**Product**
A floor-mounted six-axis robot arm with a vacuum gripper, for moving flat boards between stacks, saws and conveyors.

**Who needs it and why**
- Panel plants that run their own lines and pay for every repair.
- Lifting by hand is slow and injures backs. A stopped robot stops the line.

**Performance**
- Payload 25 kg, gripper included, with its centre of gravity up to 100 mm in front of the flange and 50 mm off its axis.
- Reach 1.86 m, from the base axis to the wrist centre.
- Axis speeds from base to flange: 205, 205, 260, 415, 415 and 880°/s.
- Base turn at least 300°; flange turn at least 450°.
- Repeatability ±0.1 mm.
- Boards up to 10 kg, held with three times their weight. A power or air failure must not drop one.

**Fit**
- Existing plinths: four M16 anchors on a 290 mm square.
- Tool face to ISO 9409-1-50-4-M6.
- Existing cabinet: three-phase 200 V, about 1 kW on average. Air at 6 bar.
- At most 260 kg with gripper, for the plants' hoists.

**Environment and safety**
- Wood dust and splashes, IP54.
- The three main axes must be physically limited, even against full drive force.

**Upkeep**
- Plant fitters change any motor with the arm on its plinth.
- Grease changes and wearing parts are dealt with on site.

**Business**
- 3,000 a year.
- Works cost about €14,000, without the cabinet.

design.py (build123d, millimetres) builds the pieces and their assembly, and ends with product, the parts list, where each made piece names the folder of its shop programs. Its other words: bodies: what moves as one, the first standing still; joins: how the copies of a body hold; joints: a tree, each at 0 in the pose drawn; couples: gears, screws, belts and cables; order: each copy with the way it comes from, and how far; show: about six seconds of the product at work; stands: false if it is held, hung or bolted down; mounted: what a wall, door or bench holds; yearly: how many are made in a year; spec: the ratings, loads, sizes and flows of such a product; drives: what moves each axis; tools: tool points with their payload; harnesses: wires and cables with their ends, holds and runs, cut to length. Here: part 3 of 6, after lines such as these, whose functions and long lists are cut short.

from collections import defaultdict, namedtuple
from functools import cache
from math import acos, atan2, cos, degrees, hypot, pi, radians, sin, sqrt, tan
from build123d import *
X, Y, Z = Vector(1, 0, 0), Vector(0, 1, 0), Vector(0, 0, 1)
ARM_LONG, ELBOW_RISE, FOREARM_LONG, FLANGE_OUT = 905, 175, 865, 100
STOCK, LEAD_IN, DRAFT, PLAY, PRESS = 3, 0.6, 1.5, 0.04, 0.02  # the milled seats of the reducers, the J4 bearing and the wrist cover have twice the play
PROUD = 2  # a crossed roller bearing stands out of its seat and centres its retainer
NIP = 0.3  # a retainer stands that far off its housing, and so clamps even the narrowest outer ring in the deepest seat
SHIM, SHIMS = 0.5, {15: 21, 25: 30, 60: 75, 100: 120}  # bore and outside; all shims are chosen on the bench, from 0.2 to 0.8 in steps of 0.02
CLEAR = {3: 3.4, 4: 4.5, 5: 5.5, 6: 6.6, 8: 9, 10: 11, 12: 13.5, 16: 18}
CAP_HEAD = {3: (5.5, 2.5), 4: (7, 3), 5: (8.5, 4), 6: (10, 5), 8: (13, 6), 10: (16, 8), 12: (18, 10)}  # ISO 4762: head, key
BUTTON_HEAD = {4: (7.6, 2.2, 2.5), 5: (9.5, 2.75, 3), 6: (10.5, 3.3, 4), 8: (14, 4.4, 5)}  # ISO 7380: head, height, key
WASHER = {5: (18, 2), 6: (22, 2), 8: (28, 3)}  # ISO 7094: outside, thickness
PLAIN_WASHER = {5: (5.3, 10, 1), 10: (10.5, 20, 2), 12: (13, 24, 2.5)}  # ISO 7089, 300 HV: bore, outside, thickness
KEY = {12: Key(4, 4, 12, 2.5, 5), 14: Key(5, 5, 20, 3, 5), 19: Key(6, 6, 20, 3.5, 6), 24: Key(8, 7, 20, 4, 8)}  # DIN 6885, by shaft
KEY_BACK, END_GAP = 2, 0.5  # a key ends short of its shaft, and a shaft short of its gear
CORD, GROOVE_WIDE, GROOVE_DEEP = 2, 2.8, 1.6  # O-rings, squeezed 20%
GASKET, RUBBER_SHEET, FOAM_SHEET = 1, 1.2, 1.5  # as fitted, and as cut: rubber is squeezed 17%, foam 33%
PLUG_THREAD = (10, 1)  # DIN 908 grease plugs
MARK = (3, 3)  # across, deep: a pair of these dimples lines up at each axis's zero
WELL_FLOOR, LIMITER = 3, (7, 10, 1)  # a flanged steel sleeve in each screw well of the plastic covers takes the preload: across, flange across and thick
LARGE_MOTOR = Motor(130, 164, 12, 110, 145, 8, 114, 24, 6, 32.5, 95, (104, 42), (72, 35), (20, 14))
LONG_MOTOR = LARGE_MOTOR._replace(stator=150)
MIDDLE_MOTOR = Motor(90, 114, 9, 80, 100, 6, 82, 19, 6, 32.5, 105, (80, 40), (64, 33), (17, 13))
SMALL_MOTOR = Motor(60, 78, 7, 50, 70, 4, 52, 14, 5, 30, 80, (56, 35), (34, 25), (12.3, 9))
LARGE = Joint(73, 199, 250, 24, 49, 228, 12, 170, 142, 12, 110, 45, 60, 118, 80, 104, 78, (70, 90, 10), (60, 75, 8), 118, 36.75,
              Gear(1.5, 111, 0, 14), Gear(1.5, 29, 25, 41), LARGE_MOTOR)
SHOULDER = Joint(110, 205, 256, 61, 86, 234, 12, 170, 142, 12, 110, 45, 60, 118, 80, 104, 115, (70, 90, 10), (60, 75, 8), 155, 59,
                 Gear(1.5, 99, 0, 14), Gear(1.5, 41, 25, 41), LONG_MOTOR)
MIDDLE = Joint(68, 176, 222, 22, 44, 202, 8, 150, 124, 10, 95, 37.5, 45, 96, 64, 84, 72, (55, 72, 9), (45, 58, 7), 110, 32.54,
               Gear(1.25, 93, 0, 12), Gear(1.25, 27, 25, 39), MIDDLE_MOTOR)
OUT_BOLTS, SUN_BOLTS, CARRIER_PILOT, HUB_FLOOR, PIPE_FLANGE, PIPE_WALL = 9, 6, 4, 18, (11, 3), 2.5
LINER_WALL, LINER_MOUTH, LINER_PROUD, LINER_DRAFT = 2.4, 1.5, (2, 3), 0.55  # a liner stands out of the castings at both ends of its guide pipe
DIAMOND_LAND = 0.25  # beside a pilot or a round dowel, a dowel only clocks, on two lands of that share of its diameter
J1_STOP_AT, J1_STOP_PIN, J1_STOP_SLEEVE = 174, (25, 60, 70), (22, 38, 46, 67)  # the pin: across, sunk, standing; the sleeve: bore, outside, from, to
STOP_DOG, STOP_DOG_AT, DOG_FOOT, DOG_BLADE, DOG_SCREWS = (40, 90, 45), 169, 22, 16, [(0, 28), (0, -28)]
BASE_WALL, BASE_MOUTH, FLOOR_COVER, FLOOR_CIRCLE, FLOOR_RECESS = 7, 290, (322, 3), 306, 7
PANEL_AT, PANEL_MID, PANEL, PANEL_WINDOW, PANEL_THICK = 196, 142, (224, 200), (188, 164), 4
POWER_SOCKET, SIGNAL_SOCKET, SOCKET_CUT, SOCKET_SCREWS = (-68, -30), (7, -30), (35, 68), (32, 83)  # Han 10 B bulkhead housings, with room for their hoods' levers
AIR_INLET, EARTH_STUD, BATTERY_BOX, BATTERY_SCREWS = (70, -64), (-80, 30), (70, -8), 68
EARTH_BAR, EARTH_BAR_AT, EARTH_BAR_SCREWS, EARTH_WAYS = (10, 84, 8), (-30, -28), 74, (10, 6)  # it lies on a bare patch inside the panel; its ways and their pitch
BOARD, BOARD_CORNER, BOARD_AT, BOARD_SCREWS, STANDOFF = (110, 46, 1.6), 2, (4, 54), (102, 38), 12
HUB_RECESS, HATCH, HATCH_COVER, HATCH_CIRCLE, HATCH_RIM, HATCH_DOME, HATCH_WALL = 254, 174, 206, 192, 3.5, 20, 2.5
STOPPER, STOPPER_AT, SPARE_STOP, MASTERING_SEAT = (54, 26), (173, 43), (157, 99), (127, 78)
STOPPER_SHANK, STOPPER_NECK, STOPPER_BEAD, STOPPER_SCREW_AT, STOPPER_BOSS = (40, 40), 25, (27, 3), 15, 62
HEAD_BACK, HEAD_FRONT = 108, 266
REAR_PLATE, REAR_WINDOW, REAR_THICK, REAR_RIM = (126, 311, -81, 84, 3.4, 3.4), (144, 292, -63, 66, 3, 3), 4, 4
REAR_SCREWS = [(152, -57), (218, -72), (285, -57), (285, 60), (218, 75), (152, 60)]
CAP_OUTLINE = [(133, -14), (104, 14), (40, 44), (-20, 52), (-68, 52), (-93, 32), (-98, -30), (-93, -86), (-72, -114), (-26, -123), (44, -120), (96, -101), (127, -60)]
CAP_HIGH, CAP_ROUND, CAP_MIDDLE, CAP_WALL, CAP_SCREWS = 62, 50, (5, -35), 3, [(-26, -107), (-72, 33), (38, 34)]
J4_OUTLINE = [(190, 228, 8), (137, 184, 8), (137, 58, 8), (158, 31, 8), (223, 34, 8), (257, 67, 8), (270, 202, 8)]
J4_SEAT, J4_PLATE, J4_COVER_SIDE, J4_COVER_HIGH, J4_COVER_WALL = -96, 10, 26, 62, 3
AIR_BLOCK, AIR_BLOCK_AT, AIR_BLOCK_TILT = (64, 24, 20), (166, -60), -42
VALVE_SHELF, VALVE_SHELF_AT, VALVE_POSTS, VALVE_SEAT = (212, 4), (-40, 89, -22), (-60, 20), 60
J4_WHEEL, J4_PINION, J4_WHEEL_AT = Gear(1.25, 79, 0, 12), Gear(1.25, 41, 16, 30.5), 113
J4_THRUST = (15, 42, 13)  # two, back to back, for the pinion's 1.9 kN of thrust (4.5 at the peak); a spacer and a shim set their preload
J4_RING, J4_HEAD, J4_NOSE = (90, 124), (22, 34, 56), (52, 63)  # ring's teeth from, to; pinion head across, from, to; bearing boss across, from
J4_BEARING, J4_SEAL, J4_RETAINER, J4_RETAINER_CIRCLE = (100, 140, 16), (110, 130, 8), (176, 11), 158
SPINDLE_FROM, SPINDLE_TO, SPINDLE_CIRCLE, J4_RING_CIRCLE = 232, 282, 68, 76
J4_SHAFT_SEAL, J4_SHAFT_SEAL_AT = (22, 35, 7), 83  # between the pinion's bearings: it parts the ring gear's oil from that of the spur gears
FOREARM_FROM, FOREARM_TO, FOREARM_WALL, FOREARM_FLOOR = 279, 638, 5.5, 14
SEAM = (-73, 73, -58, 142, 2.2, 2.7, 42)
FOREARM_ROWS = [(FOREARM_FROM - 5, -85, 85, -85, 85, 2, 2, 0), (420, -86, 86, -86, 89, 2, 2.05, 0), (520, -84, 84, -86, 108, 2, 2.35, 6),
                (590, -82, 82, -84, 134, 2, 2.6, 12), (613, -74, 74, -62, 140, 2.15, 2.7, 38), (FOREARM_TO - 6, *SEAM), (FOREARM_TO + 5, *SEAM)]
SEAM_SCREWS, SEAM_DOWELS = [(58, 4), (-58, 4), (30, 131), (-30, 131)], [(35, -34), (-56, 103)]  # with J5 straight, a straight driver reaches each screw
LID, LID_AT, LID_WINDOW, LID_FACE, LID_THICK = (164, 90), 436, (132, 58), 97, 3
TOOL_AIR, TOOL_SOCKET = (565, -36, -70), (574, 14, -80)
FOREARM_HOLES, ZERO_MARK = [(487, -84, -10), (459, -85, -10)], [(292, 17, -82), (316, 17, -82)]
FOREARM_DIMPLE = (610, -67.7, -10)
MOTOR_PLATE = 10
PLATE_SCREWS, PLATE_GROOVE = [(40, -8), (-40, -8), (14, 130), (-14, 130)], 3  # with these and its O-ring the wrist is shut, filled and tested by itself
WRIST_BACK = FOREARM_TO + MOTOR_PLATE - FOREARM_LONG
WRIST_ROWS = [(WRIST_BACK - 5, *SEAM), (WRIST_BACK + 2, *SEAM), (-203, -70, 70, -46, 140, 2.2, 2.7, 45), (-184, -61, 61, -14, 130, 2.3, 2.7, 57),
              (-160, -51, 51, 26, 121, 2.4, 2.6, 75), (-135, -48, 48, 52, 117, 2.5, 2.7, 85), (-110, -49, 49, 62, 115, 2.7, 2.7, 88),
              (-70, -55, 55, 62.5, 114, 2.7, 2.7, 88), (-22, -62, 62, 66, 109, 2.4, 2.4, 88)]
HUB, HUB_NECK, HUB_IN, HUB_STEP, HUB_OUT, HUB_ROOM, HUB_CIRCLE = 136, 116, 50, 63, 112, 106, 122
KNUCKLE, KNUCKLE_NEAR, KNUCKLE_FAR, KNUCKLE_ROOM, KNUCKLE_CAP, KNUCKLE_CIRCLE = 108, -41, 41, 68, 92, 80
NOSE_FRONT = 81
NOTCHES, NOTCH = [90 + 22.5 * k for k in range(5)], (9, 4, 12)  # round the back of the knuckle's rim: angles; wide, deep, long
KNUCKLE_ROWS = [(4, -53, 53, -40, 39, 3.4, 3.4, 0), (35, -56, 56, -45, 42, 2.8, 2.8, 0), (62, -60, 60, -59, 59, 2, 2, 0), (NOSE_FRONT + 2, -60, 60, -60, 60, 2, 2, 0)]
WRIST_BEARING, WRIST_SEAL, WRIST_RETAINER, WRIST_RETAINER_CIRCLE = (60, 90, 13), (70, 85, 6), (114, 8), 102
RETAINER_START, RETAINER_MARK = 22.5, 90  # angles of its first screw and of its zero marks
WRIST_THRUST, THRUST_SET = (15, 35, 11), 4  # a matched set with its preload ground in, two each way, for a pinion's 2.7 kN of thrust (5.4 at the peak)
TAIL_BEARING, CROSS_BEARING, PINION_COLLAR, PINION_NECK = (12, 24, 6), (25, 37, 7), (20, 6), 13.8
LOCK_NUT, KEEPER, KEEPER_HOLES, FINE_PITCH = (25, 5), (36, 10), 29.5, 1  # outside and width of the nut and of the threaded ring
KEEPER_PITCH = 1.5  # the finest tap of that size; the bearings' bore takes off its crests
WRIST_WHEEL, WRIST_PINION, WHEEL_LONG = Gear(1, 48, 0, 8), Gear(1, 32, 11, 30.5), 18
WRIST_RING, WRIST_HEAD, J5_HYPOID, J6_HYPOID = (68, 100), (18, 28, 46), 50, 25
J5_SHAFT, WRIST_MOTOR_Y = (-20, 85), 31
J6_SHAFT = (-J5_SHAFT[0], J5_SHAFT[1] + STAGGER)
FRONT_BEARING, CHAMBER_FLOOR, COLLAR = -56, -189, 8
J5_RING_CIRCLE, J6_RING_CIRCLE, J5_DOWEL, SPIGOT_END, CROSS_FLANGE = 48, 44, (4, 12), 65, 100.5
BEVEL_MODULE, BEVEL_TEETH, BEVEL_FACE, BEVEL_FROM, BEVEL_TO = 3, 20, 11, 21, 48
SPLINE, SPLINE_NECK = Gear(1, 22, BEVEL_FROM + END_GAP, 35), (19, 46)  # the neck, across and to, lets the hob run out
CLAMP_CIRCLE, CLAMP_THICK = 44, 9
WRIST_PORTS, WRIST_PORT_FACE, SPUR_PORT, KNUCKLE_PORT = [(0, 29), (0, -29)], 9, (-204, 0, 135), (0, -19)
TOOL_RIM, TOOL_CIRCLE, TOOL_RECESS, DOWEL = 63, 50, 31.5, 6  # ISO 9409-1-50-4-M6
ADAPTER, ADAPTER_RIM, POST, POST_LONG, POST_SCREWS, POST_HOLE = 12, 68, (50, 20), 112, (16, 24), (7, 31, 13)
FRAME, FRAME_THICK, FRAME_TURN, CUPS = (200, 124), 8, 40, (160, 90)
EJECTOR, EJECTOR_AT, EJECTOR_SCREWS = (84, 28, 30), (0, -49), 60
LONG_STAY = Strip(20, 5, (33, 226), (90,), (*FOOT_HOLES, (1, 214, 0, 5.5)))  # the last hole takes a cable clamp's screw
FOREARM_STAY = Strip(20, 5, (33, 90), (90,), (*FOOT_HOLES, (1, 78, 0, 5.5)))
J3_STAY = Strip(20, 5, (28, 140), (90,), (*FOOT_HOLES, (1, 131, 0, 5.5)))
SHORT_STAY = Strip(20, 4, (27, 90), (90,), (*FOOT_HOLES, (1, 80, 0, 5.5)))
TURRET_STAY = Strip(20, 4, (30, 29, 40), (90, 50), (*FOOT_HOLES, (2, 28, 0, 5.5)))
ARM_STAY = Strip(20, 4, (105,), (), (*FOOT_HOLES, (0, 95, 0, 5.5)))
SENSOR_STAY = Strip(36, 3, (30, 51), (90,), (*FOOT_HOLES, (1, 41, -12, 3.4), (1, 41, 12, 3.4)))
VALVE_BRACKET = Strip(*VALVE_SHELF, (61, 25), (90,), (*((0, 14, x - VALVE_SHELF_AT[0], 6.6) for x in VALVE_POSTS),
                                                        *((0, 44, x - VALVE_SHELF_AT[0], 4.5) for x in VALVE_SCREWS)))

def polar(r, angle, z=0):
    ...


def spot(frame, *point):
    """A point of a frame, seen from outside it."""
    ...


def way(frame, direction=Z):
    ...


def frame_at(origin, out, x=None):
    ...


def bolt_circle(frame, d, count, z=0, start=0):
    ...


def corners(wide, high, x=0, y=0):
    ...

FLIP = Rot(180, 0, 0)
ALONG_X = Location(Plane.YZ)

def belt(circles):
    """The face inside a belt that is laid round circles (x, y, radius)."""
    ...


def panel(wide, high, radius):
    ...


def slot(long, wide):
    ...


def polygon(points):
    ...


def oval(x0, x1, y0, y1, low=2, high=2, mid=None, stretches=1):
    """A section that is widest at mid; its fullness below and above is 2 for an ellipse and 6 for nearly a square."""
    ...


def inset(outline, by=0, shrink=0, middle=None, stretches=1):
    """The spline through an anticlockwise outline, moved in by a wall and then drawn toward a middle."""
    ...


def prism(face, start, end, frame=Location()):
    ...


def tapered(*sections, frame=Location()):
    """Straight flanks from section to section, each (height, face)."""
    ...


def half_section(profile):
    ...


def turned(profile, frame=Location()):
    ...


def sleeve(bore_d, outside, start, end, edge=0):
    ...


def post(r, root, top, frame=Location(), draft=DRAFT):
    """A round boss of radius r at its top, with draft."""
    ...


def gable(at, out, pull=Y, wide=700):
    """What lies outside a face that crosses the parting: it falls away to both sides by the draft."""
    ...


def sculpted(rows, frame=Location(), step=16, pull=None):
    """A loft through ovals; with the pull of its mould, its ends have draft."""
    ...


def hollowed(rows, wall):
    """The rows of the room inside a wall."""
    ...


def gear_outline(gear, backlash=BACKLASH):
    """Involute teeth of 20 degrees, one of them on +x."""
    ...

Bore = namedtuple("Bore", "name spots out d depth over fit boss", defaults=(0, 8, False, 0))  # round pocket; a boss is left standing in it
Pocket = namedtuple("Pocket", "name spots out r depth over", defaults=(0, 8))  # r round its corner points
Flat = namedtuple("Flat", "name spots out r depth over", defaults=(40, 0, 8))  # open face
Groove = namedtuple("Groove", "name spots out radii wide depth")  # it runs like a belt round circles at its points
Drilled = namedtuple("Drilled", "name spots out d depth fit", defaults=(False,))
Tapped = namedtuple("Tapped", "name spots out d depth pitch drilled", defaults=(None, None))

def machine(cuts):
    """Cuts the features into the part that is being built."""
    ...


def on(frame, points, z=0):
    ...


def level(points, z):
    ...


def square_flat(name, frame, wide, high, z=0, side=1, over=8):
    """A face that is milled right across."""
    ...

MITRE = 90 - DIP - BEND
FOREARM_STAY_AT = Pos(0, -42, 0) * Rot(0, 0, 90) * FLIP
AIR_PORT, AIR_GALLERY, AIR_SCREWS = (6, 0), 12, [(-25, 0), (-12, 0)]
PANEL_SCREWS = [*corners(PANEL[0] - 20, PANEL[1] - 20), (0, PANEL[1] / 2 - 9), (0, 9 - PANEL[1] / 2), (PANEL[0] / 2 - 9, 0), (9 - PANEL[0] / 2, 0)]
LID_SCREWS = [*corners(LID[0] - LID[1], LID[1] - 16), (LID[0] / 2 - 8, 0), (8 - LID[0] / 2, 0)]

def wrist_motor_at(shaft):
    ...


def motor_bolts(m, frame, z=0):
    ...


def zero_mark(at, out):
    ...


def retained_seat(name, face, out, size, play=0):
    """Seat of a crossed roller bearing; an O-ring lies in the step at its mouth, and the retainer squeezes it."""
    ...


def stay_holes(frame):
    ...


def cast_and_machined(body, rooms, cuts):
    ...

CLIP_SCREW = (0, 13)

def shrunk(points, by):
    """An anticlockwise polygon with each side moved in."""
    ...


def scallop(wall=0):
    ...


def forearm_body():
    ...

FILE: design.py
LID_FLAT = Flat("lid face", level(corners(LID[0] + 12, 16, LID_AT - LID[1] / 2), LID_FACE), Z, over=50)


@cache
def forearm_room():
    rows = hollowed(FOREARM_ROWS, FOREARM_WALL)
    with BuildPart() as room:
        add(sculpted([(SPINDLE_TO + FOREARM_FLOOR + 2, *rows[0][1:]), *rows[1:-1], (FOREARM_TO + 35, *rows[-1][1:])], ALONG_X, 13))
        add(scallop(FOREARM_WALL), mode=Mode.SUBTRACT)
        add(turned([(0, FOREARM_FROM - 36), (17, FOREARM_FROM - 36), (17, FOREARM_FROM + 40), (0, FOREARM_FROM + 40)], ALONG_X))
        add(prism(slot(*LID), LID_FACE - 15, LID_FACE + 20, Pos(LID_AT, 0, 0)), mode=Mode.SUBTRACT)
        # the wall follows the step where the lid's face runs into the bulge
        add(prism(belt([(p.X, p.Y, LID_FLAT.r + FOREARM_WALL) for p in LID_FLAT.spots]), LID_FACE - FOREARM_WALL, LID_FACE + 20), mode=Mode.SUBTRACT)
        add(tapered((40, slot(LID_WINDOW[0] + 1, LID_WINDOW[1] + 1)), (LID_FACE + 25, slot(LID_WINDOW[0] + 1, LID_WINDOW[1] + 1)), (LID_FACE + 27, slot(LID_WINDOW[0] - 56, 2)), frame=Pos(LID_AT, 0, 0)))
        add([post(14, -20, 7, Pos(*p)) for p in (TOOL_AIR, TOOL_SOCKET)], mode=Mode.SUBTRACT)
        add([post(7, -3, 12, frame_at(p, Y)) for p in FOREARM_HOLES], mode=Mode.SUBTRACT)
        for y, z in (*SEAM_SCREWS, *SEAM_DOWELS):
            wall = Vector(y, z) + Vector(y, z - SEAM[6]).normalized() * 22
            add(prism(belt([(y, z, 7), (wall.X, wall.Y, 13)]), FOREARM_TO - 22, FOREARM_TO + 40, ALONG_X), mode=Mode.SUBTRACT)
        side, near, far = SEAM[1] + 4, SEAM[2] - 4, SEAM[3] + 4
        add(prism(polygon([(0, near - 4), (side, near), (side, far), (0, far + 4), (-side, far), (-side, near)]), FOREARM_TO + 2, FOREARM_TO + 38, ALONG_X))
    return room.part


def forearm_cuts():
    seats = bolt_circle(ALONG_X, SPINDLE_CIRCLE, 8, SPINDLE_TO + FOREARM_FLOOR, 22.5)
    return [square_flat("rear face", ALONG_X, 170, 170, FOREARM_FROM, -1),
            Bore("spindle pilot", [Vector(FOREARM_FROM, 0, 0)], -X, J4_SEAL[0], SPINDLE_TO - FOREARM_FROM, fit=True),
            Bore("cable way", [Vector(SPINDLE_TO, 0, 0)], -X, MIDDLE.pipe - 2 * PIPE_WALL + 1, FOREARM_FLOOR + 3),
            Drilled("spindle bolts", [p - X * FOREARM_FLOOR for p in seats], -X, CLEAR[8], FOREARM_FLOOR + 3),
            Drilled("spindle dowel", bolt_circle(ALONG_X, SPINDLE_CIRCLE, 1, SPINDLE_TO), -X, DOWEL, 10, True),
            square_flat("seam face", ALONG_X * Pos(0, 30), 150, 180, FOREARM_TO),
            Bore("bolt seats", seats, X, 25),
            Tapped("seam screws", on(ALONG_X, SEAM_SCREWS, FOREARM_TO), X, 6, 14),
            Drilled("seam dowels", on(ALONG_X, SEAM_DOWELS, FOREARM_TO), X, DOWEL, 9, True),
            LID_FLAT,
            Tapped("lid screws", on(Pos(LID_AT, 0), LID_SCREWS, LID_FACE), Z, 4, 10),
            Bore("tool outlet seats", [Vector(*TOOL_AIR), Vector(*TOOL_SOCKET)], -Z, 22, over=16),
            Tapped("tool socket", [Vector(*TOOL_SOCKET)], -Z, 12, 13, 1),
            Tapped("tool air outlet", [Vector(*TOOL_AIR)], -Z, 14, 13, 1),
            Pocket("J4 zero mark", [Vector(*p) for p in ZERO_MARK], -Z, 2.2),
            Tapped("accessory holes", [Vector(*p) for p in FOREARM_HOLES], -Y, 6, 7), Drilled("dimple", [Vector(*FOREARM_DIMPLE)], -Y, *MARK)]


def make_forearm():
    return cast_and_machined(forearm_body(), [forearm_room()], forearm_cuts())


def spur_room(grow=0):
    """Circles round the four spur gears of the wrist."""
    wheel, pinion = (g.module * (g.teeth + 2) / 2 + 2.5 + grow for g in (WRIST_WHEEL, WRIST_PINION))
    return [(*wrist_motor_at(J5_SHAFT), pinion), (*wrist_motor_at(J6_SHAFT), pinion), (*J6_SHAFT, wheel), (*J5_SHAFT, wheel)]

@cache
def wrist_body():
    with BuildPart() as wrist:
        add(turned([(0, HUB_IN - 3), (HUB_NECK / 2, HUB_IN - 3), (HUB_NECK / 2, HUB_STEP - 1), (HUB / 2, HUB_STEP, 4), (HUB / 2, HUB_OUT + 5), (0, HUB_OUT + 5)]))
        add([gable(Z * (HUB_IN - 1.5), -Z), gable(Z * (HUB_OUT + 4), Z)], mode=Mode.SUBTRACT)
        add(sculpted(WRIST_ROWS, ALONG_X, 13, Y))
    return wrist.part


def wrist_rooms():
    bore, r, way_r = WRIST_BEARING[1] / 2 - 7, HUB_ROOM / 2 - 2, WRIST_THRUST[1] / 2 - STOCK
    with BuildPart() as room:
        add(turned([(0, HUB_IN - 25), (bore, HUB_IN - 25), (bore, HUB_STEP + 5), (r, HUB_STEP + 5), (r, HUB_OUT + 25), (0, HUB_OUT + 25)]))
        add(prism(oval(-40, 40, 34, 106, 2.4, 2.4), WRIST_BACK - 40, CHAMBER_FLOOR - 2, ALONG_X))
        add(tapered((CHAMBER_FLOOR - 12, oval(-44, 44, -12, 62, 2.3, 4)), (CHAMBER_FLOOR + 38, oval(-26, 26, 50, 62, 2.3, 4)), frame=ALONG_X))
        add([turned([(0, CHAMBER_FLOOR - 4), (way_r, CHAMBER_FLOOR - 4), (way_r, FRONT_BEARING - 8), (10, FRONT_BEARING - 3), (10, -30), (0, -30)], ALONG_X * Pos(*shaft))
             for shaft in (J5_SHAFT, J6_SHAFT)])
    return [room.part]


KEEPER_THREADS = Tapped("keeper threads", on(ALONG_X, (J5_SHAFT, J6_SHAFT), CHAMBER_FLOOR), -X, KEEPER[0], KEEPER[1] + 3, KEEPER_PITCH)


def wrist_cuts():
    shafts, floor, mouth = (J5_SHAFT, J6_SHAFT), CHAMBER_FLOOR, HUB_OUT - GROOVE_WIDE
    seat, rooms, deep = WRIST_BACK + 14, spur_room(), floor - WRIST_BACK
    return [square_flat("seam face", ALONG_X * Pos(0, 30), 150, 180, WRIST_BACK, -1),
            Pocket("pinion room", on(ALONG_X, rooms, WRIST_BACK), -X, rooms[0][2], deep),
            Pocket("wheel room", on(ALONG_X, shafts, WRIST_BACK), -X, rooms[2][2], deep),
            Drilled("pinion ways", on(ALONG_X, shafts, floor), -X, 25, -floor - 36),
            Bore("pinion bearing bores", on(ALONG_X, shafts, floor), -X, WRIST_THRUST[1], FRONT_BEARING - floor, fit=True),
            KEEPER_THREADS,
            Drilled("seam screws", on(ALONG_X, SEAM_SCREWS, WRIST_BACK), -X, CLEAR[6], 16),
            Drilled("seam dowels", on(ALONG_X, SEAM_DOWELS, WRIST_BACK), -X, DOWEL, 9, True),
            Tapped("motor plate screws", on(ALONG_X, PLATE_SCREWS, WRIST_BACK), -X, 5, 12),
            Bore("cover face", [Vector(0, 0, HUB_OUT)], Z, HUB + 4),
            Bore("ring gear room", [Vector(0, 0, mouth)], Z, HUB_ROOM, mouth - HUB_STEP - 3),
            Bore("O-ring seat", [Vector(0, 0, HUB_OUT)], Z, HUB_ROOM + 2 * GROOVE_DEEP, GROOVE_WIDE, fit=True),
            Tapped("cover screws", bolt_circle(Location(), HUB_CIRCLE, 8, HUB_OUT), Z, 4, 10),
            Bore("retainer face", [Vector(0, 0, HUB_IN + PROUD)], -Z, HUB_NECK + 4),
            *retained_seat("J5", Z * (HUB_IN + PROUD), -Z, WRIST_BEARING),
            Bore("J5 bearing shoulder", [Vector(0, 0, HUB_STEP)], -Z, WRIST_BEARING[1] - 9, 6),
            Tapped("retainer screws", bolt_circle(Location(), WRIST_RETAINER_CIRCLE, 8, HUB_IN + PROUD, RETAINER_START), -Z, 4, 8),
            Bore("spur room port face", [Vector(*SPUR_PORT)], Z, 16),
            Tapped("spur room port", [Vector(*SPUR_PORT)], Z, PLUG_THREAD[0], 10, PLUG_THREAD[1], 23),
            Bore("screw seats", on(ALONG_X, SEAM_SCREWS, seat), X, 12, over=40)]


def make_wrist_housing():
    return cast_and_machined(wrist_body(), wrist_rooms(), wrist_cuts())


@cache
def knuckle_body():
    track = WRIST_SEAL[0] / 2 + 2
    with BuildPart() as knuckle:
        with BuildSketch(Plane.XZ) as section:
            Polygon((0, KNUCKLE_NEAR - 4), (KNUCKLE / 2 - 4, KNUCKLE_NEAR - 4), (KNUCKLE / 2, KNUCKLE_FAR + 1), (track, KNUCKLE_FAR + 4),
                    (track, SPIGOT_END + 4), (0, SPIGOT_END + 4), align=None)
            fillet(section.vertices().sort_by(Axis.X)[-2:], 7)
        revolve(axis=Axis.Z)
        add([gable(Z * (KNUCKLE_NEAR - 3.5), -Z), gable(Z * (SPIGOT_END + 3), Z)], mode=Mode.SUBTRACT)
        add(sculpted(KNUCKLE_ROWS, ALONG_X, 10, Y))
    return knuckle.part


def knuckle_room():
    r = KNUCKLE_ROOM / 2 - 2
    with BuildPart() as room:
        add(turned([(0, KNUCKLE_NEAR - 30), (r, KNUCKLE_NEAR - 30), (r, r - 2, 3), (14, r + 1), (14, SPIGOT_END + 22), (0, SPIGOT_END + 22)]))
        add(turned([(0, 0), (r - 1, 0), (r - 1, 58), (r + 3, 66), (r + 3, NOSE_FRONT + 30), (0, NOSE_FRONT + 30)], ALONG_X))
    return room.part


J5_DOWEL_AT = polar(J5_RING_CIRCLE / 2, 22.5, SPIGOT_END)


def knuckle_cuts():
    axis, bearing = lambda z: [Vector(0, 0, z)], NOSE_FRONT - WRIST_BEARING[2]
    return [Bore("cap face", axis(KNUCKLE_NEAR), -Z, KNUCKLE + 2, over=20),
            Bore("bevel room", axis(KNUCKLE_NEAR), -Z, KNUCKLE_ROOM, KNUCKLE_ROOM / 2 + 0.5 - KNUCKLE_NEAR, fit=True),
            Tapped("cap screws", bolt_circle(Location(), KNUCKLE_CIRCLE, 6, KNUCKLE_NEAR, 30), -Z, 4, 9),
            Bore("spigot end", axis(SPIGOT_END), Z, WRIST_SEAL[0] + 10),
            Bore("J5 spigot", axis(SPIGOT_END), Z, HUB_NECK + 3, SPIGOT_END - KNUCKLE_FAR, 8, True, WRIST_BEARING[0]),
            *(Pocket("rim notch", [polar((KNUCKLE + NOTCH[0]) / 2 - NOTCH[1] + out, a, KNUCKLE_FAR) for out in (0, 8)], Z, NOTCH[0] / 2, NOTCH[2]) for a in NOTCHES),
            Bore("cross shaft bearing seat", axis(SPIGOT_END), Z, CROSS_BEARING[1], SPIGOT_END - BEVEL_TO, fit=True),
            Bore("bevel hub way", axis(BEVEL_TO), Z, CROSS_BEARING[1] - 4, 18),
            Tapped("ring gear screws", bolt_circle(Location(), J5_RING_CIRCLE, 8, SPIGOT_END), Z, 5, 12),
            Drilled("ring gear dowel", [J5_DOWEL_AT], Z, J5_DOWEL[0], J5_DOWEL[1] / 2 + 2, True),
            square_flat("nose face", ALONG_X, 120, 120, NOSE_FRONT - PROUD),
            *retained_seat("J6", X * (NOSE_FRONT - PROUD), X, WRIST_BEARING),
            Bore("J6 collar room", [X * bearing], X, WRIST_BEARING[1] - 10, 6),
            Bore("J6 bevel way", [X * bearing], X, KNUCKLE_ROOM - 1, bearing - 16),
            Tapped("retainer screws", bolt_circle(ALONG_X, WRIST_RETAINER_CIRCLE, 8, NOSE_FRONT - PROUD, RETAINER_START), X, 4, 8),
            zero_mark(polar(KNUCKLE / 2 - 0.5, -RETAINER_MARK, KNUCKLE_FAR - 9), polar(1, -RETAINER_MARK))]


def make_knuckle():
    return cast_and_machined(knuckle_body(), [knuckle_room()], knuckle_cuts())


# ======== Turned, hobbed and milled pieces

Round = namedtuple("Round", "profile cuts gear keyed", defaults=((), None, 0))  # keyed: the bore that has a keyway
EDGE = 0.5


def keyway_top(shaft):
    return shaft / 2 + KEY[shaft].high - KEY[shaft].sunk + 0.3


def key_at(shaft, tip, outward=1):
    """The middle of a key's underside; it lies on +x, near the shaft's end."""
    key = KEY[shaft]
    return frame_at((shaft / 2 - key.sunk, 0, tip - outward * (KEY_BACK + key.long / 2)), X, Z)


def shaft_end(shaft, tip, outward=1):
    """Key seat and end screw of a shaft that carries a gear."""
    key = KEY[shaft]
    ends = [((key.wide - key.long) / 2, 0), ((key.long - key.wide) / 2, 0)]
    return [Pocket("key seat", on(key_at(shaft, tip, outward), ends), X, key.wide / 2, over=key.sunk + 1),
            Tapped("end screw", [Z * tip], Z * outward, key.screw, 2 * key.screw + 2)]


def cut_keyway(shaft):
    with Locations((keyway_top(shaft) / 2, 0)):
        Box(keyway_top(shaft), KEY[shaft].wide, 200, mode=Mode.SUBTRACT)


def make_round(piece):
    with BuildPart() as part:
        revolve(half_section(piece.profile), Axis.Z)
        if piece.gear:
            with BuildSketch(Plane.XY.offset(piece.gear.start)):
                Circle(tip_radius(piece.gear) + 1)
                add(gear_outline(piece.gear), mode=Mode.SUBTRACT)
            extrude(amount=piece.gear.end - piece.gear.start, mode=Mode.SUBTRACT)
        if piece.keyed:
            cut_keyway(piece.keyed)
        machine(piece.cuts)
    return part.part


def tip_radius(gear):
    return gear.module * (gear.teeth + 2) / 2


def sunk_screws(name, spots, out, size, through):
    """Clearance holes with counterbores for cap screws."""
    return [Drilled(name, spots, out, CLEAR[size], through + 1), Bore(f"heads of {name}", spots, out, CAP_HEAD[size][0] + 1, size + 0.5, 1)]


def centre_gear(j):
    r, top, seat, rim = j.pipe / 2 + 1, j.wheel.end, (j.bearing[0] + PRESS) / 2, tip_radius(j.wheel)
    end = top + 2 + j.bearing[2]
    return Round([(r, 3), (j.sun_pilot / 2, 3), (j.sun_pilot / 2, 0, EDGE), (rim, 0), (rim, top), (seat + 2.5, top), (seat + 2.5, top + 2), (seat, top + 2), (seat, end, EDGE), (r, end, EDGE)],
                 sunk_screws("sun screws", bolt_circle(Location(), j.sun_circle, SUN_BOLTS, top), Z, 5, top), j.wheel)


def motor_pinion(gear, m):
    r, hub, rim, seat = m.shaft / 2, m.shaft / 2 + 6, tip_radius(gear), m.tip + END_GAP
    recess = WASHER[KEY[m.shaft].screw][0] / 2 + 2
    top = [(recess, gear.end, EDGE), (recess, seat), (r, seat)] if gear.end > seat else [(r, seat, EDGE)]
    return Round([(r, m.shoulder, EDGE), (hub, m.shoulder, EDGE), (hub, gear.start), (rim, gear.start), (rim, gear.end), *top], (), gear, m.shaft)


def spur_wheel(g):
    r = TAIL_BEARING[0] / 2
    return Round([(r, 0, 0.3), (tip_radius(g), 0), (tip_radius(g), g.end), (r + 6, g.end), (r + 6, WHEEL_LONG, EDGE), (r, WHEEL_LONG, 0.3)], (), g, TAIL_BEARING[0])


def guide_pipe(j):
    r, end = j.pipe / 2, j.motor_at - 3
    return Round([(r - PIPE_WALL, 0, PIPE_WALL), (r + PIPE_FLANGE[0] / 2, 0, EDGE), (r + PIPE_FLANGE[0] / 2, PIPE_FLANGE[1], EDGE), (r, PIPE_FLANGE[1]), (r, end, 1), (r - PIPE_WALL, end, 1)])


def liner_profile(j):
    """Its bead is trapped between the guide pipe's countersink and the link."""
    r, start, end, lean = j.pipe / 2 - PIPE_WALL - 0.15, -HUB_FLOOR - LINER_PROUD[0], j.motor_at + LINER_PROUD[1], tan(radians(LINER_DRAFT))
    bead = r + PIPE_WALL - 0.4
    return [(r - LINER_WALL - start * lean, start), (r + start * lean, start), (r, 0), (bead, 0), (bead, 0.5), (r, PIPE_WALL + 0.1), (r - end * lean, end), (r - LINER_WALL - end * lean, end)]


def make_liner(j):
    with BuildPart() as liner:
        with BuildSketch(Plane.XZ) as section:
            Polygon(*liner_profile(j), align=None)
            fillet([section.vertices().group_by(Axis.Y)[k].sort_by(Axis.X)[0] for k in (0, -1)], LINER_MOUTH)
        revolve(axis=Axis.Z)
    return liner.part


def retainer(size, circle, screw, bearing, seal, start=0, *marks):
    (outside, thick), lip = size, seal[1] / 2 - 3
    return Round([(lip, 0), (bearing[1] / 2, 0), (bearing[1] / 2, NIP - PROUD, EDGE), (outside / 2, NIP - PROUD, EDGE), (outside / 2, thick, 1),
                  (seal[1] / 2, thick, EDGE), (seal[1] / 2, thick - seal[2]), (lip, thick - seal[2])],
                 [*sunk_screws("retainer screws", bolt_circle(Location(), circle, 8, thick, start), Z, screw, thick + PROUD), *marks])


def j4_spindle():
    r, seat, track = MIDDLE.pipe / 2 + 0.1, J4_BEARING[0] / 2, J4_SEAL[0] / 2 - PLAY / 2
    long, shoulder, recess = SPINDLE_TO - SPINDLE_FROM, HEAD_FRONT - SPINDLE_FROM, r + PIPE_FLANGE[0] / 2
    gland, floor = MIDDLE.pipe / 2 + GROOVE_DEEP, long - PIPE_FLANGE[1]
    return Round([(r + 8, 0, EDGE), (seat, 0, 1), (seat, shoulder), (track, shoulder, 1), (track, long, EDGE), (recess, long, EDGE), (recess, floor),
                  (gland, floor, 0.3), (gland, floor - GROOVE_WIDE), (r, floor - GROOVE_WIDE), (r, 22), (r + 8, 22)],
                 [Tapped("forearm bolts", bolt_circle(Location(), SPINDLE_CIRCLE, 8, long, 22.5), Z, 8, 19),
                  Drilled("forearm dowel", bolt_circle(Location(), SPINDLE_CIRCLE, 1, long), Z, DOWEL, 10, True),
                  Tapped("ring gear screws", bolt_circle(Location(), J4_RING_CIRCLE, 8), -Z, 6, 14)])


def wrist_cover():
    pilot, lip, seat, deep = HUB_ROOM / 2 - PLAY, WRIST_RING[1] / 2 + 1, CROSS_BEARING[1] / 2, CROSS_BEARING[2]
    return Round([(0, deep + 1.5), (seat - 2.5, deep + 1.5), (seat - 2.5, deep), (seat, deep), (seat, 0, EDGE), (32, 0), (35, -3), (lip, -3), (lip, -6), (pilot, -6, EDGE), (pilot, 0),
                  (HUB / 2 - 1, 0, EDGE), (HUB / 2 - 1, 4, 1), (HUB_CIRCLE / 2 - 6, 4), (HUB_CIRCLE / 2 - 12, 8), (22, 12), (0, 12)],
                 [Drilled("cover screws", bolt_circle(Location(), HUB_CIRCLE, 8, 4), Z, CLEAR[4], 5), Bore("port faces", level(WRIST_PORTS, WRIST_PORT_FACE), Z, 16),
                  Tapped("grease ports", level(WRIST_PORTS, WRIST_PORT_FACE), Z, PLUG_THREAD[0], WRIST_PORT_FACE + 2, PLUG_THREAD[1])])


def knuckle_cap():
    pilot = (KNUCKLE_ROOM - PLAY) / 2
    return Round([(0, -7), (pilot, -7, EDGE), (pilot, 0), (KNUCKLE_CAP / 2, 0, EDGE), (KNUCKLE_CAP / 2, 4, 1), (pilot, 4), (pilot - 8, 7), (0, 7)],
                 [Drilled("cap screws", bolt_circle(Location(), KNUCKLE_CIRCLE, 6, 4, 30), Z, CLEAR[4], 5), Tapped("clip screw", level([CLIP_SCREW], 7), Z, 5, 9.5),
                  Tapped("grease port", level([KNUCKLE_PORT], 7), Z, PLUG_THREAD[0], 10, PLUG_THREAD[1], 15)])


CROSS_SEATS = (BEVEL_TO, HUB_OUT)
BEVEL_SCREW = Tapped("end screw", [Z * SPLINE.start], -Z, 8, 16)


def splined_end():
    """The profile of a shaft's end that carries a bevel gear, as far as the seat behind it."""
    rim, neck, seat = tip_radius(SPLINE), SPLINE_NECK[0] / 2, CROSS_BEARING[0] / 2
    return [(0, SPLINE.start), (rim, SPLINE.start, EDGE), (rim, SPLINE.end), (neck, SPLINE.end), (neck, SPLINE_NECK[1]), (rim, SPLINE_NECK[1]), (seat, SPLINE_NECK[1] + EDGE)]


def cross_shaft():
    r, (first, second), wide = CROSS_BEARING[0] / 2, CROSS_SEATS, CROSS_BEARING[2]
    flange = J6_RING_CIRCLE / 2 + 6
    return Round([*splined_end(), (r, first + 2 * wide), (r + 2, first + 2 * wide), (r + 2, CROSS_FLANGE - 8), (flange, CROSS_FLANGE - 8, EDGE), (flange, CROSS_FLANGE, EDGE),
                  (r + 2, CROSS_FLANGE), (r + 2, second - SHIM), (r, second - SHIM), (r, second + wide, EDGE), (0, second + wide)],
                 [Tapped("ring gear screws", bolt_circle(Location(), J6_RING_CIRCLE, 6, CROSS_FLANGE), Z, 5, 10), BEVEL_SCREW], SPLINE)


def tool_flange():
    r, seat, track = CROSS_BEARING[0] / 2, WRIST_BEARING[0] / 2, WRIST_SEAL[0] / 2
    back, rim = NOSE_FRONT - WRIST_BEARING[2] + NIP, FLANGE_OUT - 8
    return Round([*splined_end(), (r, back), (seat, back, 1), (seat, NOSE_FRONT), (track, NOSE_FRONT, 1), (track, rim, EDGE), (TOOL_RIM / 2, rim),
                  (TOOL_RIM / 2, FLANGE_OUT, EDGE), (TOOL_RECESS / 2, FLANGE_OUT, EDGE), (TOOL_RECESS / 2, FLANGE_OUT - 6), (0, FLANGE_OUT - 6)],
                 [Tapped("tool screws", bolt_circle(Location(), TOOL_CIRCLE, 4, FLANGE_OUT, 45), Z, 6, 13),
                  Drilled("tool dowel", bolt_circle(Location(), TOOL_CIRCLE, 1, FLANGE_OUT), Z, DOWEL, 9, True),
                  Tapped("collar screws", bolt_circle(Location(), CLAMP_CIRCLE, 6, back), -Z, 6, 12.5), BEVEL_SCREW,
                  zero_mark(polar(TOOL_RIM / 2, RETAINER_MARK, rim + 4), polar(1, RETAINER_MARK))], SPLINE)


def flange_collar():
    """It clamps the J6 bearing's inner ring to the tool flange, and its hub backs the bevel gear."""
    r, hub, rim, long = (CROSS_BEARING[0] + 0.1) / 2, SHIMS[CROSS_BEARING[0]] / 2, WRIST_SEAL[0] / 2, NOSE_FRONT - WRIST_BEARING[2] - BEVEL_TO
    face = long - CLAMP_THICK
    return Round([(r, 0, 0.3), (hub, 0, EDGE), (hub, face), (rim, face, 5), (rim, long, EDGE), (r, long, EDGE)],
                 [Drilled("collar screws", bolt_circle(Location(), CLAMP_CIRCLE, 6, long), Z, CLEAR[6], CLAMP_THICK + 1)])


def stop_pin():
    (d, sunk, high), (waist, _, start, end) = J1_STOP_PIN, J1_STOP_SLEEVE
    r = (d - PLAY) / 2
    return Round([(0, -sunk), (r, -sunk, 1), (r, start), (waist / 2, start), (waist / 2, end), (r - 0.25, end), (r - 0.25, high, 1), (0, high)])


def stopper_pin():
    """The buffer is pressed over the bead at its end."""
    r, neck, bead, high, hole, head = (STOPPER_SHANK[0] - 2 * PLAY) / 2, STOPPER_NECK / 2, STOPPER_BEAD[0] / 2, STOPPER[1], CLEAR[8] / 2, (CAP_HEAD[8][0] + 1) / 2
    return Round([(hole, -STOPPER_SHANK[1]), (r, -STOPPER_SHANK[1], 1), (r, 0, EDGE), (bead, 0), (bead, EDGE), (neck, EDGE),
                  (neck, high - STOPPER_BEAD[1]), (bead, high - STOPPER_BEAD[1]), (bead, high, 1), (head, high), (head, STOPPER_SCREW_AT), (hole, STOPPER_SCREW_AT)])


def gripper_adapter():
    pilot = (TOOL_RECESS - PLAY) / 2
    return Round([(0, -5), (pilot, -5, EDGE), (pilot, 0), (ADAPTER_RIM / 2, 0, EDGE), (ADAPTER_RIM / 2, ADAPTER, EDGE), (0, ADAPTER)],
                 [*sunk_screws("tool screws", bolt_circle(Location(), TOOL_CIRCLE, 4, ADAPTER, 45), Z, 6, ADAPTER),
                  Drilled("tool dowel", bolt_circle(Location(), TOOL_CIRCLE, 1, ADAPTER), Z, DOWEL, ADAPTER + 3, True),
                  *sunk_screws("post screws", bolt_circle(Location(), POST_SCREWS[0], 2, -5), -Z, 6, ADAPTER + 5)])


THRUST_END = THRUST_SET * WRIST_THRUST[2] - FRONT_BEARING
ROUND = {
    "Large centre gear": centre_gear(LARGE), "Shoulder centre gear": centre_gear(SHOULDER), "Elbow centre gear": centre_gear(MIDDLE),
    "Large pinion": motor_pinion(LARGE.pinion, LARGE_MOTOR), "Shoulder pinion": motor_pinion(SHOULDER.pinion, LONG_MOTOR), "Elbow pinion": motor_pinion(MIDDLE.pinion, MIDDLE_MOTOR),
    "J4 pinion": motor_pinion(J4_PINION, SMALL_MOTOR), "Wrist pinion": motor_pinion(WRIST_PINION, SMALL_MOTOR),
    "J4 wheel": spur_wheel(J4_WHEEL), "Wrist wheel": spur_wheel(WRIST_WHEEL),
    "Large guide pipe": guide_pipe(LARGE), "Shoulder guide pipe": guide_pipe(SHOULDER), "Small guide pipe": guide_pipe(MIDDLE),
    "J4 retainer": retainer(J4_RETAINER, J4_RETAINER_CIRCLE, 6, J4_BEARING, J4_SEAL),
    "Wrist retainer": retainer(WRIST_RETAINER, WRIST_RETAINER_CIRCLE, 4, WRIST_BEARING, WRIST_SEAL, RETAINER_START,
                               zero_mark(polar(WRIST_SEAL[1] / 2 + 4, RETAINER_MARK, WRIST_RETAINER[1]), Z),
                               zero_mark(polar(WRIST_RETAINER[0] / 2, RETAINER_MARK, WRIST_RETAINER[1] / 2), polar(1, RETAINER_MARK))),
    "J4 spindle": j4_spindle(), "Wrist cover": wrist_cover(), "Knuckle cap": knuckle_cap(), "Cross shaft": cross_shaft(), "Tool flange": tool_flange(),
    "Flange collar": flange_collar(),
    "Bearing keeper": Round(sleeve(TAIL_BEARING[1], KEEPER[0], 0, KEEPER[1], LEAD_IN), [Drilled("pin spanner holes", bolt_circle(Location(), KEEPER_HOLES, 4, KEEPER[1]), Z, 3, 4)]),
    "Bearing spacer": Round(sleeve(WRIST_THRUST[1] - 7, WRIST_THRUST[1] - 1, 0, -CHAMBER_FLOOR - KEEPER[1] - THRUST_END)),
    "J4 spacer": Round(sleeve(J4_THRUST[0] + 0.1, J4_SHAFT_SEAL[0], 0, J4_PLATE - J4_SEAT - J4_NOSE[1] - 2 * J4_THRUST[2] - SHIM, EDGE)),
    "Stop pin": stop_pin(), "Stopper pin": stopper_pin(),
    "Seal sleeve": Round(sleeve(WRIST_BEARING[0] + 2 * PLAY, WRIST_SEAL[0], 0, HUB_IN - KNUCKLE_FAR, EDGE)),
    "Wheel collar": Round(sleeve(TAIL_BEARING[0] + 0.1, 15.5, 0, COLLAR, 0.2)),
    "Valve post": Round(sleeve(CLEAR[6], 14, 0, VALVE_SHELF_AT[1] - VALVE_SEAT)),
    "Gripper adapter": gripper_adapter(),
}

# ======== Plates, gaskets and bent strips

Plate = namedtuple("Plate", "outline thick windows holes cuts", defaults=((), (), ()))  # holes: (x, y, diameter)


def holes_at(points, d):
    return [(*tuple(p)[:2], d) for p in points]


def ring_gasket(inside, outside, circle, count, screw, start=0):
    disc = lambda d: Face(Wire.make_circle(d / 2))
    return Plate(disc(outside), RUBBER_SHEET, [disc(inside)], holes_at(bolt_circle(Location(), circle, count, 0, start), CLEAR[screw]))


def mesh_shim(inside, outside, circle, count, screw, *dowels):
    """It lies between a ring gear's web and its shaft, and is located by their screws."""
    ring = ring_gasket(inside + 1, outside - 1, circle, count, screw)
    return ring._replace(thick=SHIM, holes=[*ring.holes, *holes_at(dowels, CLEAR[J5_DOWEL[0]])])


def elbow_gasket():
    with BuildSketch() as window:
        add(inset(CAP_OUTLINE, 6))
        with Locations(*CAP_SCREWS):
            Circle(10, mode=Mode.SUBTRACT)
    return Plate(inset(CAP_OUTLINE), FOAM_SHEET, [window.faces().sort_by(SortBy.AREA)[-1]], holes_at(CAP_SCREWS, PLAIN_WASHER[5][1]))


def socket_screws():
    return [p for at in (POWER_SOCKET, SIGNAL_SOCKET) for p in corners(*SOCKET_SCREWS, *at)]


BATTERY_HOLES = [(BATTERY_BOX[0], BATTERY_BOX[1] + side * BATTERY_SCREWS / 2) for side in (1, -1)]
EARTH_BAR_HOLES = [(EARTH_BAR_AT[0], EARTH_BAR_AT[1] + side * EARTH_BAR_SCREWS / 2) for side in (1, -1)]
REAR_AIR, REAR_SOCKET = (ELBOW_RISE, 0), (ELBOW_RISE + 6, -40)
SENSOR_STAY_AT = Pos(0, -20, -FRAME_THICK) * Rot(0, 0, -90) * FLIP
EJECTOR_HOLES = [(EJECTOR_AT[0] + side * EJECTOR_SCREWS / 2, EJECTOR_AT[1]) for side in (1, -1)]
POST_END = Pos(0, 0, POST_LONG) * Rot(0, -MITRE, 0)


def plate_ring():
    """The circles that the motor plate's O-ring is laid round: the motors' outer screws and the two wheels."""
    (_, a, b, _), (d, _, _, c) = ([(p.X, p.Y, 7.5) for p in motor_bolts(SMALL_MOTOR, Pos(*wrist_motor_at(shaft)))] for shaft in (J5_SHAFT, J6_SHAFT))
    return [a, b, c, d, *spur_room(1.5 * PLATE_GROOVE)[2:]]


def motor_plate():
    motors = [Pos(*wrist_motor_at(shaft)) for shaft in (J5_SHAFT, J6_SHAFT)]
    return Plate(oval(*SEAM), MOTOR_PLATE, [], [(*tuple(m.position)[:2], SMALL_MOTOR.pilot - 4) for m in motors],
                 [Bore("motor pilots", [m.position for m in motors], -Z, SMALL_MOTOR.pilot, MOTOR_PLATE + 0.5, fit=True),
                  Tapped("motor screws", [p for m in motors for p in motor_bolts(SMALL_MOTOR, m)], -Z, SMALL_MOTOR.screw, MOTOR_PLATE + 1.5),
                  stay_holes(FOREARM_STAY_AT)._replace(depth=MOTOR_PLATE + 2),
                  Drilled("seam screws", level(SEAM_SCREWS, 0), -Z, CLEAR[6], MOTOR_PLATE + 1),
                  Drilled("plate screws", level(PLATE_SCREWS, 0), -Z, CLEAR[5], MOTOR_PLATE + 1),
                  Drilled("seam dowels", level(SEAM_DOWELS, 0), -Z, DOWEL, MOTOR_PLATE + 3, True),
                  Bore("room for the wheel screws", level((J5_SHAFT, J6_SHAFT), MOTOR_PLATE), Z, 22, 4.5),
                  Groove("O-ring groove", level(plate_ring(), MOTOR_PLATE), Z, [r for *_, r in plate_ring()], PLATE_GROOVE, GROOVE_DEEP)])


def connector_panel():
    return Plate(panel(*PANEL, 10), PANEL_THICK, [Pos(*at) * panel(*SOCKET_CUT, 2) for at in (POWER_SOCKET, SIGNAL_SOCKET)],
                 [*holes_at([*PANEL_SCREWS, EARTH_STUD], CLEAR[5]), (*AIR_INLET, 14.5), (*BATTERY_BOX, 10.5)],
                 [Tapped("socket, battery box and earth bar screws", level([*socket_screws(), *BATTERY_HOLES, *EARTH_BAR_HOLES], PANEL_THICK), Z, 4, PANEL_THICK + 2),
                  Drilled("standoffs", level(corners(*BOARD_SCREWS, *BOARD_AT), PANEL_THICK), Z, 4.2, PANEL_THICK + 2, True)])


def rear_plate():
    (low, high, near, far), r = REAR_WINDOW[:4], 44
    field = corners(high - low - 2 * r, far - near - 2 * r, (low + high) / 2, (near + far) / 2)
    return Plate(oval(*REAR_PLATE), REAR_THICK + REAR_RIM, [], [(*REAR_AIR, 14.5), (*REAR_SOCKET, 12.5)],
                 [Pocket("field inside the rim", level(field, 0), -Z, r, REAR_RIM), Drilled("screws", level(REAR_SCREWS, 0), -Z, CLEAR[5], REAR_THICK + REAR_RIM + 1)])

def gripper_frame():
    with BuildSketch() as outline:
        RectangleRounded(*FRAME, 16)
        with Locations((FRAME[0] / 2, 0), (-FRAME[0] / 2, 0)):
            SlotOverall(90, 52, mode=Mode.SUBTRACT)
        with Locations((0, FRAME[1] / 2)):
            SlotOverall(96, 56, mode=Mode.SUBTRACT)
    return Plate(outline.face(), FRAME_THICK, [], [*holes_at(corners(*CUPS), 12.5), *holes_at(bolt_circle(Location(), POST_SCREWS[1], 2, 0, -FRAME_TURN), CLEAR[6])],
                 [Tapped("ejector screws", level(EJECTOR_HOLES, FRAME_THICK), Z, 4, 11), stay_holes(Pos(0, 0, FRAME_THICK) * SENSOR_STAY_AT)])


PLATES = {
    "Connector panel": connector_panel(), "Motor plate": motor_plate(), "Gripper frame": gripper_frame(),
    "Rear plate": rear_plate(),
    "Forearm lid": Plate(slot(*LID), LID_THICK, [], holes_at(LID_SCREWS, CLEAR[4])),
    "Floor cover": Plate(Face(Wire.make_circle(FLOOR_COVER[0] / 2)), FLOOR_COVER[1], [], holes_at(bolt_circle(Location(), FLOOR_CIRCLE, 8, 0, 22.5), CLEAR[5])),
    "Floor gasket": ring_gasket(BASE_MOUTH, FLOOR_COVER[0], FLOOR_CIRCLE, 8, 5, 22.5),
    "Panel gasket": Plate(panel(*PANEL, 10), RUBBER_SHEET, [panel(*PANEL_WINDOW, 12)], holes_at(PANEL_SCREWS, CLEAR[5])),
    "Rear gasket": Plate(oval(*REAR_PLATE), RUBBER_SHEET, [oval(*REAR_WINDOW)], holes_at(REAR_SCREWS, CLEAR[5])),
    "Lid gasket": Plate(slot(*LID), RUBBER_SHEET, [slot(*LID_WINDOW)], holes_at(LID_SCREWS, CLEAR[4])),
    "J4 gasket": Plate(belt(J4_OUTLINE), RUBBER_SHEET, [shrunk(J4_OUTLINE, 6)], holes_at(J4_OUTLINE, CLEAR[4])),
    "Elbow gasket": elbow_gasket(),
    "Arm gasket": ring_gasket(HATCH, HATCH_COVER, HATCH_CIRCLE, 6, 5),
    "Block gasket": Plate(panel(*AIR_BLOCK[:2], 2), RUBBER_SHEET, [], [(*AIR_PORT, 17), *holes_at(AIR_SCREWS, CLEAR[5])]),
    "Knuckle gasket": ring_gasket(KNUCKLE_ROOM + 1, KNUCKLE_CAP, KNUCKLE_CIRCLE, 6, 4, 30),
    "J4 mesh shim": mesh_shim(J4_RING_CIRCLE - 15, J4_BEARING[0], J4_RING_CIRCLE, 8, 6),
    "J5 mesh shim": mesh_shim(CROSS_BEARING[1], WRIST_BEARING[0], J5_RING_CIRCLE, 8, 5, J5_DOWEL_AT),
    "J6 mesh shim": mesh_shim(CROSS_BEARING[0] + 4, J6_RING_CIRCLE + 12, J6_RING_CIRCLE, 6, 5),
}


def make_plate(plate):
    with BuildPart() as part:
        with BuildSketch():
            add(plate.outline)
            for window in plate.windows:
                add(window, mode=Mode.SUBTRACT)
            for x, y, d in plate.holes:
                with Locations((x, y)):
                    Circle(d / 2, mode=Mode.SUBTRACT)
        extrude(amount=plate.thick)
        machine(plate.cuts)
    return part.part


BEND_RADIUS = 1.5  # inside, in thicknesses
STRIPS = {"Long stay": LONG_STAY, "Forearm stay": FOREARM_STAY, "Elbow stay": SHORT_STAY, "J3 stay": J3_STAY, "Turret stay": TURRET_STAY, "Arm stay": ARM_STAY,
          "Sensor bracket": SENSOR_STAY, "Valve bracket": VALVE_BRACKET}


def leg_frames(strip):
    """Where each straight leg of a bent strip begins, on its outer face."""
    frames, r = [Location()], (BEND_RADIUS + 1) * strip.thick
    for leg, bend in zip(strip.legs, strip.bends):
        frames.append(frames[-1] * Pos(leg, 0, r) * Rot(0, -bend, 0) * Pos(0, 0, -r))
    return frames


def make_strip(strip):
    frames, section = leg_frames(strip), Plane.YZ * polygon(corners(strip.wide, strip.thick, 0, strip.thick / 2))
    with BuildPart() as part:
        for frame, leg, bend in zip(frames, strip.legs, (*strip.bends, 0)):
            extrude(frame * section, leg, dir=way(frame, X))
            if bend:
                revolve(frame * Pos(leg, 0, 0) * section, Axis(spot(frame, leg, 0, (BEND_RADIUS + 1) * strip.thick), -Y), bend)
        for leg, along, across, d in strip.holes:
            with Locations(frames[leg] * Pos(along, across, strip.thick / 2)):
                Cylinder(d / 2, strip.thick + 1, mode=Mode.SUBTRACT)
    return part.part


def post_cuts():
    return [Tapped("adapter screws", bolt_circle(Location(), POST_SCREWS[0], 2), -Z, 6, 17),
            Tapped("frame screws", bolt_circle(POST_END, POST_SCREWS[1], 2), way(POST_END), 6, 15),
            Drilled("cross hole", [Vector(POST_HOLE[0], -POST[1] / 2, POST_HOLE[1])], -Y, POST_HOLE[2], POST[1] + 1)]


def make_gripper_post():
    with BuildPart() as bar:
        with BuildSketch():
            Rectangle(*POST)
        extrude(amount=POST_LONG + POST[0])
        split(bisect_by=Plane(POST_END), keep=Keep.BOTTOM)
        machine(post_cuts())
    return bar.part


def stop_dog_cuts():
    steps = [Pocket("step", level(corners(STOP_DOG[0], 18, 0, side * (DOG_BLADE / 2 + 20)), DOG_FOOT), Z, 11, over=STOP_DOG[2]) for side in (1, -1)]
    return [*steps, *sunk_screws("screws", level(DOG_SCREWS, DOG_FOOT), Z, 10, DOG_FOOT)]


def stop_dog_blank():
    return prism(polygon(corners(*STOP_DOG[:2])), 0, STOP_DOG[2])


def make_stop_dog():
    return cast_and_machined(stop_dog_blank(), [], stop_dog_cuts())


def air_block_cuts():
    return [Tapped("outlet", [Vector(AIR_BLOCK[0] / 2, 0, AIR_GALLERY)], X, PLUG_THREAD[0], 9, PLUG_THREAD[1], AIR_BLOCK[0] / 2 - AIR_PORT[0] + 7),
            Tapped("inlet", level([AIR_PORT], 0), -Z, PLUG_THREAD[0], 8, PLUG_THREAD[1], AIR_GALLERY - 1),
            Drilled("screws", level(AIR_SCREWS, 0), -Z, CLEAR[5], AIR_BLOCK[2] + 1)]


def make_air_block():
    with BuildPart() as block:
        Box(*AIR_BLOCK, align=(Align.CENTER, Align.CENTER, Align.MIN))
        machine(air_block_cuts())
    return block.part


def make_battery_board():
    return make_plate(Plate(panel(*BOARD[:2], BOARD_CORNER), BOARD[2], [], holes_at(corners(*BOARD_SCREWS), 3.2)))


# ======== Bought units and standard parts

UP = (Align.CENTER, Align.CENTER, Align.MIN)


def hexagon(across, start, end, mode=Mode.ADD):
    extrude(Pos(0, 0, start) * polygon([polar(across / sqrt(3), 60 * k) for k in range(6)]), end - start, dir=Z, mode=mode)


def groove(bore_d, z, into, frame=Location()):
    """An O-ring's groove in a face."""
    side = GROOVE_WIDE - CORD
    add(turned(sleeve(bore_d - side, bore_d + 2 * GROOVE_WIDE - side, *sorted((z, z + into * GROOVE_DEEP))), frame), mode=Mode.SUBTRACT)


def make_cap_screw(d, long):
    head, key = CAP_HEAD[d]
    with BuildPart() as screw:
        revolve(half_section([(0, -long), (d / 2, -long, min(0.12 * d, 0.6)), (d / 2, 0), (head / 2, 0), (head / 2, d, d / 12), (0, d)]), Axis.Z)
        hexagon(key, 0.45 * d, d, Mode.SUBTRACT)
    return screw.part


def make_button_screw(d, long):
    head, high, key = BUTTON_HEAD[d]
    with BuildPart() as screw:
        revolve(half_section([(0, -long), (d / 2, -long, min(0.12 * d, 0.6)), (d / 2, 0), (head / 2, 0), (head / 2, 0.15 * high), (0.45 * head, 0.4 * high), (0.23 * head, high), (0, high)]), Axis.Z)
        hexagon(key, 0.4 * high, high, Mode.SUBTRACT)
    return screw.part


def make_set_screw(d, long):
    with BuildPart() as screw:
        revolve(half_section([(0, -long), (d / 2, -long, 0.6), (d / 2, 0), (0, 0)]), Axis.Z)
        hexagon(d / 2, -0.6 * d, 0, Mode.SUBTRACT)
    return screw.part


def make_limiter():
    r, rim = LIMITER[0] / 2, LIMITER[1] / 2
    return turned([(CLEAR[5] / 2, 0), (r, 0, 0.2), (r, WELL_FLOOR), (rim, WELL_FLOOR), (rim, WELL_FLOOR + LIMITER[2]), (CLEAR[5] / 2, WELL_FLOOR + LIMITER[2])])


def make_nut(d, across, high):
    with BuildPart() as nut:
        hexagon(across, 0, high)
        Hole(d / 2)
    return nut.part


def make_washer(d):
    return turned(sleeve(CLEAR[d], WASHER[d][0], 0, WASHER[d][1]))


def make_plain_washer(d):
    bore_d, outside, thick = PLAIN_WASHER[d]
    return turned(sleeve(bore_d, outside, 0, thick))


def make_shim(bore_d):
    return turned(sleeve(bore_d, SHIMS[bore_d], 0, SHIM))


def make_dowel(d, long):
    return turned([(0, 0), (d / 2, 0, d / 10), (d / 2, long, d / 10), (0, long)])


def make_diamond_dowel(d, long, shank=None):
    """The end that stands out is relieved along x, and bears on its two lands."""
    shank, land, seat, head = shank or long / 2, DIAMOND_LAND * d, (d + PRESS) / 2, (d - PLAY / 2) / 2
    flank = [(0.4 * d, 0), (land / 2, d / 2), (land / 2, d), (d, d), (d, -d), (land / 2, -d), (land / 2, -d / 2)]
    with BuildPart() as pin:
        revolve(half_section([(0, 0), (seat, 0, d / 10), (seat, shank), (head, shank), (head, long, d / 10), (0, long)]), Axis.Z)
        add([prism(polygon(flank), shank, long + 1, Rot(0, 0, turn)) for turn in (0, 180)], mode=Mode.SUBTRACT)
    return pin.part


def make_lock_nut(d):
    with BuildPart() as nut:
        revolve(half_section([(d / 2, 0), (LOCK_NUT[0] / 2, 0, 2), (LOCK_NUT[0] / 2, LOCK_NUT[1]), (d / 2, LOCK_NUT[1])]), Axis.Z)
        with PolarLocations(LOCK_NUT[0] / 2, 4):
            Box(4, 4, LOCK_NUT[1], align=UP, mode=Mode.SUBTRACT)
    return nut.part


def make_key(shaft):
    return prism(slot(KEY[shaft].long, KEY[shaft].wide), 0, KEY[shaft].high)


def make_o_ring(bore_d):
    with BuildPart() as ring:
        Torus((bore_d + CORD) / 2, CORD / 2)
    return ring.part


def make_plate_ring():
    path = belt(plate_ring()).outer_wire()
    with BuildPart() as ring:
        with BuildSketch(Plane(path @ 0, x_dir=Z, z_dir=path % 0)):
            Circle(CORD / 2)
        sweep(path=path)
    return ring.part
